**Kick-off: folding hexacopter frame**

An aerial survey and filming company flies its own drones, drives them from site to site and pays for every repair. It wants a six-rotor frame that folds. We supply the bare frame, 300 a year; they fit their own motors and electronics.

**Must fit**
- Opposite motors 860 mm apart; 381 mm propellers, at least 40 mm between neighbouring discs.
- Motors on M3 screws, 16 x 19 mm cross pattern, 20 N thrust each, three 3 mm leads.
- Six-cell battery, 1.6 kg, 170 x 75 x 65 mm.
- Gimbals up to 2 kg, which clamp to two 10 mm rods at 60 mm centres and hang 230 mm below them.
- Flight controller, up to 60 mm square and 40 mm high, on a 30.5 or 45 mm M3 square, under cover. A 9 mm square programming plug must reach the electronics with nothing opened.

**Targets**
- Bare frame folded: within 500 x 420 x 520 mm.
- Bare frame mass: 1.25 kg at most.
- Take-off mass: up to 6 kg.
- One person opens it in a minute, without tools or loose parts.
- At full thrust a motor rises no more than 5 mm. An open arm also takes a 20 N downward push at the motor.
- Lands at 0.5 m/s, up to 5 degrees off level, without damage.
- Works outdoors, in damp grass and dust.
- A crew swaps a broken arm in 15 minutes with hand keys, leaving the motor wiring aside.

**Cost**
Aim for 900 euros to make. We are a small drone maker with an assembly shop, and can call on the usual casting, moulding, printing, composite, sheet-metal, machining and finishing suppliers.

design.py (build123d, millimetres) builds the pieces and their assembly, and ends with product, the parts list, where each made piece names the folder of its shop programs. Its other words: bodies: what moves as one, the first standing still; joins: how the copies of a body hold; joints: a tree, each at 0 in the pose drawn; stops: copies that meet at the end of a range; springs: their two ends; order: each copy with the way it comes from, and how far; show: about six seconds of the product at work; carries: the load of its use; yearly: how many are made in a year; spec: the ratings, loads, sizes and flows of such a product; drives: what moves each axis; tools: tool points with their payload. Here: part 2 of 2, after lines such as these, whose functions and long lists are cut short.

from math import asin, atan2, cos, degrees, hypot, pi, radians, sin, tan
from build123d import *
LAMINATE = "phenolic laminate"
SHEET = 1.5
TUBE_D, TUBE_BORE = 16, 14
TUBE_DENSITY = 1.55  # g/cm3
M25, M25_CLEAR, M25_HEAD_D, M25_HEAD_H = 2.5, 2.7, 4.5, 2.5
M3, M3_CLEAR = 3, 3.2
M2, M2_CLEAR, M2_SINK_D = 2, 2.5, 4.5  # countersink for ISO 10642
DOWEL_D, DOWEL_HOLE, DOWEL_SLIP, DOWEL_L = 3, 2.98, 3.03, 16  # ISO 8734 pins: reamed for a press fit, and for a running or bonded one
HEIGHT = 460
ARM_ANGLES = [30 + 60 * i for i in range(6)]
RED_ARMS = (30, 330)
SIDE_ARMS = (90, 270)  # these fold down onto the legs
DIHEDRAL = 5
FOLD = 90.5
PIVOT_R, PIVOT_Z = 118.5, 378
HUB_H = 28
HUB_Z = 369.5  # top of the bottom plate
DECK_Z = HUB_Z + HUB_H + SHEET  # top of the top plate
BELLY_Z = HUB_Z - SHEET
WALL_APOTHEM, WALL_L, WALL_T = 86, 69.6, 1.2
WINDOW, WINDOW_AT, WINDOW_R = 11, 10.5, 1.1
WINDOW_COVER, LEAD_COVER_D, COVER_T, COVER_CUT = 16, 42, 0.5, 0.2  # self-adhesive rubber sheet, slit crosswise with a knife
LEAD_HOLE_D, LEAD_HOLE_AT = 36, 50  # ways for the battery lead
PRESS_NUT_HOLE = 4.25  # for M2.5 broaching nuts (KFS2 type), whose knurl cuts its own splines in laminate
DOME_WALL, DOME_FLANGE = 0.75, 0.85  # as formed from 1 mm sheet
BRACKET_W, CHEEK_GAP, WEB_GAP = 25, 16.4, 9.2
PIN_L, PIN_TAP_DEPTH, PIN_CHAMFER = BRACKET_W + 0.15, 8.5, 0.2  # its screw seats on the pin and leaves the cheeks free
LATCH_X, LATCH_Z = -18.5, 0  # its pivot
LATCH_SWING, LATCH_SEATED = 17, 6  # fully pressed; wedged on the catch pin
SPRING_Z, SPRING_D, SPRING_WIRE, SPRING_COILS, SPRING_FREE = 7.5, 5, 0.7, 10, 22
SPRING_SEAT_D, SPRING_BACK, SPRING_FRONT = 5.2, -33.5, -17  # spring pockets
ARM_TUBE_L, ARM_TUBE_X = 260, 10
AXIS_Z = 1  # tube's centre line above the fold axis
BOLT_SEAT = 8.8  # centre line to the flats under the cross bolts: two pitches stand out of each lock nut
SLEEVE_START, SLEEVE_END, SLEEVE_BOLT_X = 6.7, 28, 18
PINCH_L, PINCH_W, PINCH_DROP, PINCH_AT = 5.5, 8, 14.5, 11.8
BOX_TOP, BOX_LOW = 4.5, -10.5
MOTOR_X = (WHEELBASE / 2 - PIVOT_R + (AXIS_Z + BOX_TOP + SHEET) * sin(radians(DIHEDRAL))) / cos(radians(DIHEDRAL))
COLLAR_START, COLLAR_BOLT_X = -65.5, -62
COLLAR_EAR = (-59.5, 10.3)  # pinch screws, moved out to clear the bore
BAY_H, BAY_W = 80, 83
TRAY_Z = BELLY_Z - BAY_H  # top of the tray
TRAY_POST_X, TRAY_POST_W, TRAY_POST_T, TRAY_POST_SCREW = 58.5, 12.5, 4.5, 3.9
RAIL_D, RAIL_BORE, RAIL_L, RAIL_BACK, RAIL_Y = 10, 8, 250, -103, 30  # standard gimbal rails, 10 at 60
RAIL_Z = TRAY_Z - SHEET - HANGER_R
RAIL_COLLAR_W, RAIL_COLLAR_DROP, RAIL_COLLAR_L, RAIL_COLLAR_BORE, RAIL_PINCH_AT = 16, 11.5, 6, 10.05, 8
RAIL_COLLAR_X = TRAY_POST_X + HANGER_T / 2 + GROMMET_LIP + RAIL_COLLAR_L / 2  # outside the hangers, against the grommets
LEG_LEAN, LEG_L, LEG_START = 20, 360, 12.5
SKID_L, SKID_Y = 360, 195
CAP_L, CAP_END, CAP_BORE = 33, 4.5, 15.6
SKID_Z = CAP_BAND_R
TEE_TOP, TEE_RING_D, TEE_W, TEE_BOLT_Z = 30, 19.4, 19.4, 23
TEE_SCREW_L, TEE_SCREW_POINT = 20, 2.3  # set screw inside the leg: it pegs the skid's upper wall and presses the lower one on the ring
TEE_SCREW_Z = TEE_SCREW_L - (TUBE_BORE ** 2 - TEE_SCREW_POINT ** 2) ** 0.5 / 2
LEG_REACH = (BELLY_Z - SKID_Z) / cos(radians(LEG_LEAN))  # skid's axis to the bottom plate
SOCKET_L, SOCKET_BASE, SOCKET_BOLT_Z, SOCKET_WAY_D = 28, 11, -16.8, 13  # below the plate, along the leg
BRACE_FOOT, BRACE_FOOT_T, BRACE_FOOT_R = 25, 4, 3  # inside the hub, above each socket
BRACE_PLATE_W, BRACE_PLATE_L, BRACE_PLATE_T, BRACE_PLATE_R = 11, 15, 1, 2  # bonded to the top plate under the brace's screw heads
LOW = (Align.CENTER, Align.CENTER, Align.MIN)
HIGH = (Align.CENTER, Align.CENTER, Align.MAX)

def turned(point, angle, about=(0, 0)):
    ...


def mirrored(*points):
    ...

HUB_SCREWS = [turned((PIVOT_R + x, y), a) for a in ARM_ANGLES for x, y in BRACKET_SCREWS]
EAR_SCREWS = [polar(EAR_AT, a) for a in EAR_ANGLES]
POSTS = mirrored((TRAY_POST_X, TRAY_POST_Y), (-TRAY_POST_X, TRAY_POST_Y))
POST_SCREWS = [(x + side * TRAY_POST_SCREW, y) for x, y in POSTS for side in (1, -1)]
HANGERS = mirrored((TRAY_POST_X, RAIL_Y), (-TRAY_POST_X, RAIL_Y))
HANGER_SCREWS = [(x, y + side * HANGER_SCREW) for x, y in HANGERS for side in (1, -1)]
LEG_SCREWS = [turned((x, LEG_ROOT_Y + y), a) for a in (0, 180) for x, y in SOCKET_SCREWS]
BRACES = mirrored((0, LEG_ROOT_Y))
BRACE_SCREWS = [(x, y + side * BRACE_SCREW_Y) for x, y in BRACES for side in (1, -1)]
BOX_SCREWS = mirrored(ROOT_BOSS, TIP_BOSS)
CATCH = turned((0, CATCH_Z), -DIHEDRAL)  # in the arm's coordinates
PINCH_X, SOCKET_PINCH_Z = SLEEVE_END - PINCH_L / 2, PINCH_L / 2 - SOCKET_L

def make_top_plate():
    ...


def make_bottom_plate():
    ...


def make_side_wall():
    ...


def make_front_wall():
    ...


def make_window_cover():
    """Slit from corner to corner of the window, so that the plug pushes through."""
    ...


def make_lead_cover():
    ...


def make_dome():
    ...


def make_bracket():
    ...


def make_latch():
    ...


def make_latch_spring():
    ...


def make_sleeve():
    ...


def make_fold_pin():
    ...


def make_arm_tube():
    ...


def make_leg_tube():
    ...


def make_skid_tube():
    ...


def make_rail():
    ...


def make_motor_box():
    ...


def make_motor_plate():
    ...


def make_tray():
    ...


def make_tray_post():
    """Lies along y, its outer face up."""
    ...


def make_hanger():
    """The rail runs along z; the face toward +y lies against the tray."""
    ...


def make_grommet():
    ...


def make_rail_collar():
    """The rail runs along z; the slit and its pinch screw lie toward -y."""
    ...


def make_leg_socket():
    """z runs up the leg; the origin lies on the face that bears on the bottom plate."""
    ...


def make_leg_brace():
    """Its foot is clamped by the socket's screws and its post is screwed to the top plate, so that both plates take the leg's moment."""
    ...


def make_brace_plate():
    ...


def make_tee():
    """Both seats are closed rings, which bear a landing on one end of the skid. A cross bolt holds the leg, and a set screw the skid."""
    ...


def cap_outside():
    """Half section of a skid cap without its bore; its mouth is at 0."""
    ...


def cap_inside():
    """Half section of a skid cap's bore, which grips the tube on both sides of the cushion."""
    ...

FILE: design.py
def make_skid_cap():
    with BuildPart() as cap:
        with BuildSketch(Plane.XZ):
            add(cap_outside())
            add(cap_inside(), mode=Mode.SUBTRACT)
        revolve(axis=Axis.Z)
    return cap.part


# ---- Standard parts
def cap_screw(d, length):
    """ISO 4762."""
    head_d, key = {M25: (M25_HEAD_D, 2), M3: (5.5, 2.5)}[d]
    with BuildPart() as screw:
        Cylinder(head_d / 2, d, align=LOW)
        Cylinder(d / 2, length, align=HIGH)
        ends = screw.edges().sort_by(Axis.Z)
        chamfer([ends[0], ends[-1]], d / 10)
        with BuildSketch(Plane.XY.offset(d)):
            RegularPolygon(key / 2, 6, major_radius=False)
        extrude(amount=-0.55 * d, mode=Mode.SUBTRACT)
    return screw.part


def button_screw(length):
    """ISO 7380, M2.5."""
    with BuildPart() as screw:
        with BuildSketch(Plane.XZ):
            with BuildLine():
                Polyline((0.95, 1.4), (0, 1.4), (0, -length), (M25 / 2, -length), (M25 / 2, 0), (2.35, 0), (2.35, 0.2))
                RadiusArc((0.95, 1.4), (2.35, 0.2), 2.6)
            make_face()
        revolve(axis=Axis.Z)
        with BuildSketch(Plane.XY.offset(1.4)):
            RegularPolygon(0.75, 6, major_radius=False)
        extrude(amount=-0.9, mode=Mode.SUBTRACT)
    return screw.part


def sunk_screw(length):
    """ISO 10642, M2."""
    with BuildPart() as screw:
        Cylinder(M2 / 2, length, align=HIGH)
        Cone(M2 / 2, 1.12 * M2, 0.62 * M2, align=HIGH)
        with BuildSketch():
            RegularPolygon(0.65, 6, major_radius=False)
        extrude(amount=-0.9, mode=Mode.SUBTRACT)
    return screw.part


def set_screw(length):
    """ISO 4026, M3."""
    with BuildPart() as screw:
        Cylinder(M3 / 2, length, align=HIGH)
        chamfer(screw.edges().sort_by(Axis.Z)[0], (M3 - TEE_SCREW_POINT) / 2)
        with BuildSketch():
            RegularPolygon(0.75, 6, major_radius=False)
        extrude(amount=-2, mode=Mode.SUBTRACT)
    return screw.part


NUT_H = 3.5
PRESS_NUT_D, PRESS_NUT_H, PRESS_NUT_SHANK = 5.6, 1.5, 1.4


def make_nut():
    """Nylon-insert lock nut, M2.5, of the DIN 985 pattern."""
    with BuildPart() as nut:
        with BuildSketch():
            RegularPolygon(2.5, 6, major_radius=False)
        extrude(amount=2.3)
        Cylinder(2.3, NUT_H, align=LOW)
        fillet(nut.edges().sort_by(Axis.Z)[-1], 0.6)
        Hole(M25 / 2)
    return nut.part


def make_press_nut():
    """Broaching nut, M2.5."""
    with BuildPart() as nut:
        Cylinder(PRESS_NUT_D / 2, PRESS_NUT_H, align=LOW)
        Cylinder((PRESS_NUT_HOLE + 0.08) / 2, PRESS_NUT_SHANK, align=HIGH)
        Hole(M25 / 2)
    return nut.part


def dowel(length):
    """ISO 8734, hardened."""
    with BuildPart() as pin:
        Cylinder(DOWEL_D / 2, length, align=LOW)
        chamfer(pin.edges().filter_by(GeomType.CIRCLE), 0.3)
    return pin.part


def side_arm_droop():
    y, z = turned((BOLT_SEAT + M25_HEAD_H, TEE_BOLT_Z - M25_HEAD_D / 2 + M25 / 10), LEG_LEAN)
    out, down = SKID_Y + y - PIVOT_R, PIVOT_Z - SKID_Z - z
    return degrees(atan2(down, out) + asin((AXIS_Z + BOX_LOW - SHEET) / hypot(out, down)))


DROOP = {a: side_arm_droop() if a in SIDE_ARMS else FOLD - DIHEDRAL for a in ARM_ANGLES}  # below level
HINGES = [Rot(0, 0, a) * Pos(PIVOT_R, 0, PIVOT_Z) for a in ARM_ANGLES]
ARMS = [hinge * Rot(0, DROOP[a], 0) for hinge, a in zip(HINGES, ARM_ANGLES)]
BOXES = [arm * Pos(MOTOR_X, 0, AXIS_Z) for arm in ARMS]
LEGS = [Rot(0, 0, a) * Pos(0, SKID_Y, SKID_Z) * Rot(LEG_LEAN, 0, 0) for a in (0, 180)]
RAIL_COLLARS = [Rot(0, 0, a) * Pos(side * RAIL_COLLAR_X, RAIL_Y, RAIL_Z) * Plane.YZ.location for a in (0, 180) for side in (1, -1)]  # screw heads outward
WALLS = [Rot(0, 0, 60 * i) * Pos(WALL_APOTHEM - WALL_T / 2, 0, HUB_Z + HUB_H / 2) * Plane.YZ.location for i in range(6)]
FLIP, TO_Y, FROM_Y, TO_X = Rot(180, 0, 0), Rot(-90, 0, 0), Rot(90, 0, 0), Rot(0, 90, 0)  # where a piece's z points

if __name__ == "__main__":
    bracket, latch, spring, sleeve, fold_pin = make_bracket(), make_latch(), make_latch_spring(), make_sleeve(), make_fold_pin()
    arm_tube, motor_box, motor_plate = make_arm_tube(), make_motor_box(), make_motor_plate()
    side_wall, post, hanger, grommet, rail = make_side_wall(), make_tray_post(), make_hanger(), make_grommet(), make_rail()
    socket, leg_tube, tee, skid_tube, cap = make_leg_socket(), make_leg_tube(), make_tee(), make_skid_tube(), make_skid_cap()
    screw, pinch_screw, collar_screw, bolt, leg_screw = cap_screw(M25, 6), cap_screw(M25, 8), cap_screw(M25, 10), cap_screw(M25, 22), cap_screw(M3, 10)
    button, hanger_screw, nut, press_nut = button_screw(6), sunk_screw(6), make_nut(), make_press_nut()
    brace, dome_screw, pin, tee_screw = make_leg_brace(), cap_screw(M25, 5), dowel(DOWEL_L), set_screw(TEE_SCREW_L)
    brace_plate, lead_cover, rail_collar, rail_screw = make_brace_plate(), make_lead_cover(), make_rail_collar(), cap_screw(M25, 12)
    assembly = Compound(children=[
        Pos(0, 0, BELLY_Z) * make_bottom_plate(),  # Bottom plate-1
        *[Pos(side * LEAD_HOLE_AT, 0, HUB_Z) * lead_cover for side in (1, -1)],  # Lead cover
        Pos(0, 0, DECK_Z - SHEET) * make_top_plate(),  # Top plate-1
        WALLS[0] * make_front_wall(),  # Front wall-1
        WALLS[0] * Pos(WINDOW_AT, 0, -COVER_T) * make_window_cover(),  # Window cover-1
        *[at * side_wall for at in WALLS[1:]],  # Side wall
        Pos(0, 0, DECK_Z) * make_dome(),  # Dome-1
        *[Pos(*p, DECK_Z - SHEET) * FLIP * press_nut for p in EAR_SCREWS],  # Press nut
        *[Pos(*p, DECK_Z + DOME_FLANGE) * dome_screw for p in EAR_SCREWS],  # Dome screw
        *[Pos(*p, DECK_Z) * screw for p in HUB_SCREWS],  # Top screw
        *[Pos(*p, BELLY_Z) * FLIP * screw for p in HUB_SCREWS],  # Bottom screw
        *[at * bracket for at in HINGES],  # Hinge bracket
        *[at * latch for at in HINGES],  # Latch
        *[at * Pos(SPRING_BACK, 0, SPRING_Z) * TO_X * spring for at in HINGES],  # Latch spring
        *[at * Pos(LATCH_X, -DOWEL_L / 2, LATCH_Z) * TO_Y * pin for at in HINGES],  # Latch pin
        *[at * Pos(0, BRACKET_W / 2, 0) * TO_Y * fold_pin for at in HINGES],  # Fold pin
        *[at * Pos(0, BRACKET_W / 2 - PIN_L, 0) * FROM_Y * button for at in HINGES],  # Fold pin screw
        *[at * sleeve for at in ARMS],  # Hinge sleeve
        *[at * Pos(CATCH[0], -DOWEL_L / 2, CATCH[1]) * TO_Y * pin for at in ARMS],  # Catch pin
        *[at * Pos(PINCH_X, PINCH_W / 2, AXIS_Z - PINCH_AT) * TO_Y * pinch_screw for at in ARMS],  # Pinch screw
        *[at * Pos(ARM_TUBE_X, 0, AXIS_Z) * arm_tube for at in ARMS],  # Arm tube
        *[at * Pos(x, 0, AXIS_Z + BOLT_SEAT) * bolt for at in ARMS for x in (SLEEVE_BOLT_X, MOTOR_X + COLLAR_BOLT_X)],  # Arm bolt
        *[at * Pos(x, 0, AXIS_Z - BOLT_SEAT) * FLIP * nut for at in ARMS for x in (SLEEVE_BOLT_X, MOTOR_X + COLLAR_BOLT_X)],  # Arm nut
        *[at * motor_box for at, a in zip(BOXES, ARM_ANGLES) if a in RED_ARMS],  # Red motor box
        *[at * motor_box for at, a in zip(BOXES, ARM_ANGLES) if a not in RED_ARMS],  # Black motor box
        *[at * Pos(*p, BOX_TOP) * collar_screw for at in BOXES for p in mirrored(COLLAR_EAR)],  # Collar screw
        *[at * Pos(0, 0, z) * motor_plate for at in BOXES for z in (BOX_TOP, BOX_LOW - SHEET)],  # Motor plate
        *[at * face * Pos(*p) * screw for at in BOXES for face in (Pos(0, 0, BOX_TOP + SHEET), Pos(0, 0, BOX_LOW - SHEET) * FLIP) for p in BOX_SCREWS],  # Box screw
        *[Pos(x, y, TRAY_Z + BAY_H / 2) * (TO_Y if y > 0 else FROM_Y) * post for x, y in POSTS],  # Tray post
        *[Pos(*p, HUB_Z) * screw for p in POST_SCREWS],  # Post screw
        Pos(0, 0, TRAY_Z - SHEET) * make_tray(),  # Battery tray-1
        *[Pos(*p, TRAY_Z - SHEET) * FLIP * screw for p in POST_SCREWS],  # Tray screw
        *[Pos(*p, RAIL_Z) * Plane.YZ.location * hanger for p in HANGERS],  # Rail hanger
        *[Pos(*p, TRAY_Z) * hanger_screw for p in HANGER_SCREWS],  # Hanger screw
        *[Pos(*p, RAIL_Z) * TO_X * grommet for p in HANGERS],  # Rail grommet
        *[Pos(RAIL_BACK, side * RAIL_Y, RAIL_Z) * rail for side in (1, -1)],  # Payload rail
        *[at * rail_collar for at in RAIL_COLLARS],  # Rail collar
        *[at * Pos(RAIL_COLLAR_W / 2, -RAIL_PINCH_AT, 0) * TO_X * rail_screw for at in RAIL_COLLARS],  # Rail pinch screw
        *[at * Pos(0, 0, LEG_REACH) * socket for at in LEGS],  # Leg socket
        *[Pos(*p, HUB_Z) * brace for p in BRACES],  # Leg brace
        *[Pos(*p, DECK_Z) * brace_plate for p in BRACES],  # Brace plate
        *[Pos(*p, DECK_Z + BRACE_PLATE_T) * pinch_screw for p in BRACE_SCREWS],  # Brace screw
        *[Pos(*p, HUB_Z + BRACE_FOOT_T) * leg_screw for p in LEG_SCREWS],  # Socket screw
        *[at * Plane((0, 0, LEG_START), (0, 0, 1), (0, 1, 0)).location * leg_tube for at in LEGS],  # Leg tube
        *[at * Pos(PINCH_W / 2, -PINCH_AT, LEG_REACH + SOCKET_PINCH_Z) * TO_X * pinch_screw for at in LEGS],  # Leg pinch screw
        *[at * tee for at in LEGS],  # Skid tee
        *[at * Pos(0, 0, TEE_SCREW_Z) * tee_screw for at in LEGS],  # Tee screw
        *[at * Pos(0, BOLT_SEAT, z) * TO_Y * bolt for at in LEGS for z in (TEE_BOLT_Z, LEG_REACH + SOCKET_BOLT_Z)],  # Leg bolt
        *[at * Pos(0, -BOLT_SEAT, z) * FROM_Y * nut for at in LEGS for z in (TEE_BOLT_Z, LEG_REACH + SOCKET_BOLT_Z)],  # Leg nut
        *[at * Pos(-SKID_L / 2, 0, 0) * skid_tube for at in LEGS],  # Skid tube
        *[at * Rot(0, side * 90, 0) * Pos(0, 0, SKID_L / 2 + CAP_END - CAP_L) * cap for at in LEGS for side in (1, -1)],  # Skid cap
    ])


# ---- The product
def copies(name, count, group=0):
    """The names of the group-th run of count copies."""
    return [f"{name}-{group * count + i + 1}" for i in range(count)]


def point(frame, *p):
    return [round(v, 3) for v in (frame * Pos(*p)).position]


def way(frame, *v):
    return [round(c, 5) for c in (frame * Pos(*v)).position - frame.position]


def put(names, direction=None, travel=20):
    step = {"put": [names] if isinstance(names, str) else names}
    return {**step, "from": direction, "travel": travel} if direction else step


def made(folder, material, finish, **more):
    return {"folder": folder, "material": material, "finish": finish, **more}


def bought(name, finish="stainless steel"):
    return {"bought": name, "finish": finish}


def hard_dowel(length):
    return {**bought(f"hardened dowel pin, ISO 8734 C1, {DOWEL_D} m6 x {length}", "stainless steel"), "material": "stainless steel 420", "grams": round(0.054 * length, 2)}


def carbon_tube(length, d=TUBE_D, bore=TUBE_BORE):
    grams = TUBE_DENSITY * pi / 4 * (d ** 2 - bore ** 2) * length / 1000
    return {**bought(f"roll-wrapped carbon fibre tube {d} x {bore} x {length}, T300, 3K twill, matt", CARBON), "material": "carbon fibre", "grams": round(grams, 1)}


def small_nut(name, finish, grams, low, high):
    thread = {"male": False, "d": M25, "pitch": 0.45, "from": [0, 0, low], "to": [0, 0, high]}
    return {**bought(name, finish), "material": "stainless steel 304", "grams": grams, "threads": [thread]}


UP, DOWN = [0, 0, 1], [0, 0, -1]
CARBON, BLACK, RED = "#2a2b2d plastic", "#17181b anodised", "#b01e28 anodised"
AL_6061, AL_7075 = "aluminium 6061-T6", "aluminium 7075-T6"
BOX_NAMES = [f"Red motor box-{RED_ARMS.index(a) + 1}" if a in RED_ARMS else f"Black motor box-{i}" for i, a in enumerate(ARM_ANGLES)]
OPENING = [round(DROOP[a] + DIHEDRAL, 2) for a in ARM_ANGLES]

bodies, joints, stops, springs, joins = {"frame": ["Bottom plate-1"]}, [], [], [], []
hinge_groups, arm_steps, gear_steps = [], [], []
for i, (hinge, arm) in enumerate(zip(HINGES, ARMS)):
    n, box_name = i + 1, BOX_NAMES[i]
    plates, box_screws = copies("Motor plate", 2, i), copies("Box screw", 8, i)
    bodies[f"arm {n}"] = [f"Hinge sleeve-{n}", f"Catch pin-{n}", f"Pinch screw-{n}", f"Arm tube-{n}", box_name, *plates, *box_screws,
                          *copies("Arm bolt", 2, i), *copies("Arm nut", 2, i), *copies("Collar screw", 2, i)]
    bodies[f"latch {n}"] = [f"Latch-{n}"]
    joints += [
        {"name": f"fold {n}", "type": "hinge", "on": "frame", "moves": f"arm {n}", "at": point(hinge, 0, 0, 0), "axis": way(hinge, 0, -1, 0),
         "range": [0, OPENING[i]], "after": {f"release {n}": LATCH_SWING}, "holds_by": [f"Latch-{n}", f"Catch pin-{n}"]},
        {"name": f"release {n}", "type": "hinge", "on": "frame", "moves": f"latch {n}", "at": point(hinge, LATCH_X, 0, LATCH_Z),
         "axis": way(hinge, 0, -1, 0), "range": [0, LATCH_SWING]}]
    on_leg = [plates[1], f"Leg bolt-{1 if ARM_ANGLES[i] == SIDE_ARMS[0] else 3}"]
    on_bracket = [f"Hinge sleeve-{n}", f"Hinge bracket-{n}"]
    stops += [{"joint": f"fold {n}", "at": 0, "between": on_leg if ARM_ANGLES[i] in SIDE_ARMS else on_bracket},
              {"joint": f"fold {n}", "at": OPENING[i], "between": on_bracket},
              {"joint": f"release {n}", "at": 0, "between": [f"Latch-{n}", f"Hinge bracket-{n}"]},
              {"joint": f"release {n}", "at": LATCH_SWING, "between": [f"Latch-{n}", "Top plate-1"]}]
    springs.append({"copy": f"Latch spring-{n}", "from": ["frame", point(hinge, SPRING_BACK, 0, SPRING_Z)],
                    "to": [f"latch {n}", point(hinge, SPRING_FRONT, 0, SPRING_Z)]})
    joins += [[f"Latch pin-{n}", f"Hinge bracket-{n}", "press"], [f"Catch pin-{n}", f"Hinge sleeve-{n}", "glue"],
              [f"Hinge sleeve-{n}", f"Arm tube-{n}", "clamp"], [box_name, f"Arm tube-{n}", "clamp"]]
    outward, left, right = way(hinge, 1, 0, 0), way(hinge, 0, 1, 0), way(hinge, 0, -1, 0)
    along, above, below = way(arm, 1, 0, 0), way(arm, 0, 0, 1), way(arm, 0, 0, -1)
    hinge_groups += [
        {"group": f"hinge {n}", "steps": [put(f"Hinge bracket-{n}"), put(f"Latch spring-{n}", outward, 45), put(f"Latch-{n}", outward, 35),
                                          put(f"Latch pin-{n}", left, 25)]},
        put(f"@hinge {n}", UP, 30)]
    arm_steps += [
        {"group": f"arm {n}", "steps": [
            put(f"Hinge sleeve-{n}"), put(f"Catch pin-{n}", left), put(f"Arm tube-{n}", along, 25), put(box_name, along, 25),
            put(copies("Arm bolt", 2, i), above, 30), put(copies("Arm nut", 2, i), below, 10), put(f"Pinch screw-{n}", left, 15),
            put(copies("Collar screw", 2, i), above), put(plates[0], above), put(box_screws[:4], above), put(plates[1], below), put(box_screws[4:], below)]},
        put(f"@arm {n}", outward, 40), put(f"Fold pin-{n}", left, 30), put(f"Fold pin screw-{n}", right, 10)]
for i, leg in enumerate(LEGS):
    n, caps, bolts, nuts = i + 1, copies("Skid cap", 2, i), copies("Leg bolt", 2, i), copies("Leg nut", 2, i)
    joins += [[f"Leg socket-{n}", f"Leg tube-{n}", "clamp"], *[[c, f"Skid tube-{n}", "press"] for c in caps]]
    outside, inside, upward = way(leg, 0, 1, 0), way(leg, 0, -1, 0), way(leg, 0, 0, 1)
    gear_steps += [
        {"group": f"leg {n}", "steps": [
            put(f"Skid tee-{n}"), put(f"Skid tube-{n}", way(leg, -1, 0, 0), 200), put(f"Tee screw-{n}", upward, 40), put(f"Leg tube-{n}", upward, 25),
            put(f"Leg socket-{n}", upward, 30), put(bolts, outside, 30), put(nuts, inside, 10), put(f"Leg pinch screw-{n}", way(leg, 1, 0, 0)),
            put(caps[0], way(leg, 1, 0, 0), 35), put(caps[1], way(leg, -1, 0, 0), 35)]},
        put(f"@leg {n}", way(leg, 0, 0, -1), 30), put(f"Leg brace-{n}", UP), put(copies("Socket screw", 4, i), UP)]
joins += [[name, "Top plate-1", "press"] for name in copies("Press nut", 4)]
joins += [[name, "Top plate-1", "glue"] for name in copies("Brace plate", 2)]
joins += [["Window cover-1", "Front wall-1", "glue"], *[[name, "Bottom plate-1", "glue"] for name in copies("Lead cover", 2)]]
for i in range(4):
    joins += [[f"Rail grommet-{i + 1}", f"Rail hanger-{i + 1}", "press"], [f"Rail grommet-{i + 1}", f"Payload rail-{i % 2 + 1}", "press"],
              [f"Rail collar-{i + 1}", f"Payload rail-{i // 2 + 1}", "clamp"]]


def each(joint, values):
    return {f"{joint} {i + 1}": v for i, v in enumerate(values)}


product = {
    "name": "Umbrella-folding hexacopter frame, 860 mm",
    "yearly": 300,
    "pieces": {
        "Bottom plate": made("bottom_plate", LAMINATE, CARBON),
        "Top plate": made("top_plate", LAMINATE, CARBON),
        "Front wall": made("front_wall", LAMINATE, CARBON),
        "Side wall": made("side_wall", LAMINATE, CARBON),
        "Window cover": made("window_cover", "rubber EPDM", "black rubber"),
        "Lead cover": made("lead_cover", "rubber EPDM", "black rubber"),
        "Dome": made("dome", "ABS", "#0b0b0d plastic"),
        "Hinge bracket": made("hinge_bracket", AL_6061, BLACK),
        "Hinge sleeve": made("hinge_sleeve", AL_7075, BLACK),
        "Latch": made("latch", AL_7075, RED),
        "Latch spring": made("latch_spring", "stainless steel 304", "stainless steel"),
        "Fold pin": made("fold_pin", "stainless steel 420", "stainless steel"),
        "Arm tube": carbon_tube(ARM_TUBE_L),
        "Red motor box": made("motor_box", AL_6061, RED),
        "Black motor box": made("motor_box", AL_6061, BLACK),
        "Motor plate": made("motor_plate", LAMINATE, CARBON),
        "Tray post": made("tray_post", AL_6061, BLACK),
        "Battery tray": made("battery_tray", LAMINATE, CARBON),
        "Rail hanger": made("rail_hanger", AL_6061, BLACK),
        "Rail grommet": made("rail_grommet", "rubber EPDM", "black rubber"),
        "Payload rail": carbon_tube(RAIL_L, RAIL_D, RAIL_BORE),
        "Rail collar": made("rail_collar", AL_6061, BLACK),
        "Leg socket": made("leg_socket", AL_6061, BLACK),
        "Leg brace": made("leg_brace", AL_6061, BLACK),
        "Brace plate": made("brace_plate", AL_6061, BLACK),
        "Leg tube": carbon_tube(LEG_L),
        "Skid tee": made("skid_tee", AL_7075, BLACK),
        "Skid tube": carbon_tube(SKID_L),
        "Skid cap": made("skid_cap", "rubber EPDM", "black rubber"),
        **{name: bought("ISO4762 M2.5x6") for name in ("Top screw", "Bottom screw", "Box screw", "Post screw", "Tray screw")},
        "Fold pin screw": bought("ISO7380 M2.5x6"),
        "Hanger screw": bought("ISO10642 M2x6"),
        "Dome screw": bought("ISO4762 M2.5x5 with nylon patch"),
        "Rail pinch screw": bought("ISO4762 M2.5x12 with nylon patch"),
        **{name: bought("ISO4762 M2.5x22") for name in ("Arm bolt", "Leg bolt")},
        **{name: small_nut(f"nylon-insert lock nut M2.5, 5 across flats, {NUT_H} high", "stainless steel", 0.3, 0, NUT_H) for name in ("Arm nut", "Leg nut")},
        **{name: bought("ISO4762 M2.5x8") for name in ("Pinch screw", "Leg pinch screw", "Brace screw")},
        "Tee screw": bought(f"ISO4026 M3x{TEE_SCREW_L}"),
        "Collar screw": bought("ISO4762 M2.5x10"),
        "Socket screw": bought("ISO4762 M3x10"),
        "Press nut": small_nut("broaching nut M2.5 for laminate, knurled shank, KFS2 type", "stainless steel", 0.35, -PRESS_NUT_SHANK, PRESS_NUT_H),
        **{name: hard_dowel(DOWEL_L) for name in ("Catch pin", "Latch pin")},
    },
    "bodies": bodies,
    "joins": joins,
    "joints": joints,
    "drives": [],  # sold without motors: the arms and latches are worked by hand
    "stops": stops,
    "springs": springs,
    "order": [
        put("Bottom plate-1"), put(copies("Lead cover", 2), UP),
        put(copies("Tray post", 4), DOWN), put(copies("Post screw", 8), UP),
        *hinge_groups, put(copies("Bottom screw", 24), DOWN),
        *gear_steps,
        {"group": "front", "steps": [put("Front wall-1"), put("Window cover-1", [-1, 0, 0])]},
        put("@front", UP, 45), put(copies("Side wall", 5), UP, 45),
        {"group": "deck", "steps": [put("Top plate-1"), put(copies("Press nut", 4), DOWN), put(copies("Brace plate", 2), UP)]},
        put("@deck", UP), put(copies("Top screw", 24), UP), put(copies("Brace screw", 4), UP),
        {"group": "tray", "steps": [
            put("Battery tray-1"), put(copies("Rail hanger", 4), DOWN), put(copies("Hanger screw", 8), UP),
            put(copies("Rail grommet", 4), [1, 0, 0], 15)]},
        put("@tray", DOWN), put(copies("Tray screw", 8), DOWN), put(copies("Payload rail", 2), [1, 0, 0], 200),
        put(["Rail collar-1", "Rail collar-4"], [1, 0, 0], 90), put(["Rail collar-2", "Rail collar-3"], [-1, 0, 0], 45),
        put(["Rail pinch screw-1", "Rail pinch screw-2"], [0, 1, 0]), put(["Rail pinch screw-3", "Rail pinch screw-4"], [0, -1, 0]),
        *arm_steps,
        put("Dome-1", UP), put(copies("Dome screw", 4), UP),
    ],
    "show": [
        {"move": each("release", [LATCH_SWING] * 6), "seconds": 0.4},
        {"move": each("fold", OPENING), "seconds": 2},
        {"move": each("release", [LATCH_SEATED] * 6), "seconds": 0.3},
        {"move": each("fold", OPENING), "seconds": 1},
        {"move": each("release", [LATCH_SWING] * 6), "seconds": 0.4},
        {"move": each("fold", [0] * 6), "seconds": 2},
        {"move": each("release", [0] * 6), "seconds": 0.3},
    ],
    # A six-cell battery of 12 Ah on the tray, and 2 kg of camera and gimbal on the rails.
    "tools": [{"on": "Payload rail-1", "at": [TRAY_POST_X, 0, RAIL_Z], "payload_kg": 2}],
    "carries": [{"on": ["Battery tray-1"], "newtons": 16}, {"on": copies("Payload rail", 2), "newtons": 20}],
    # An open arm bears 20 N of rotor thrust against its stop; all six are alike.
    "spec": {"size": [370, 440, HEIGHT], "grams": 980, "loads": [{"joint": "fold 1", "newtons": 20}]},
}
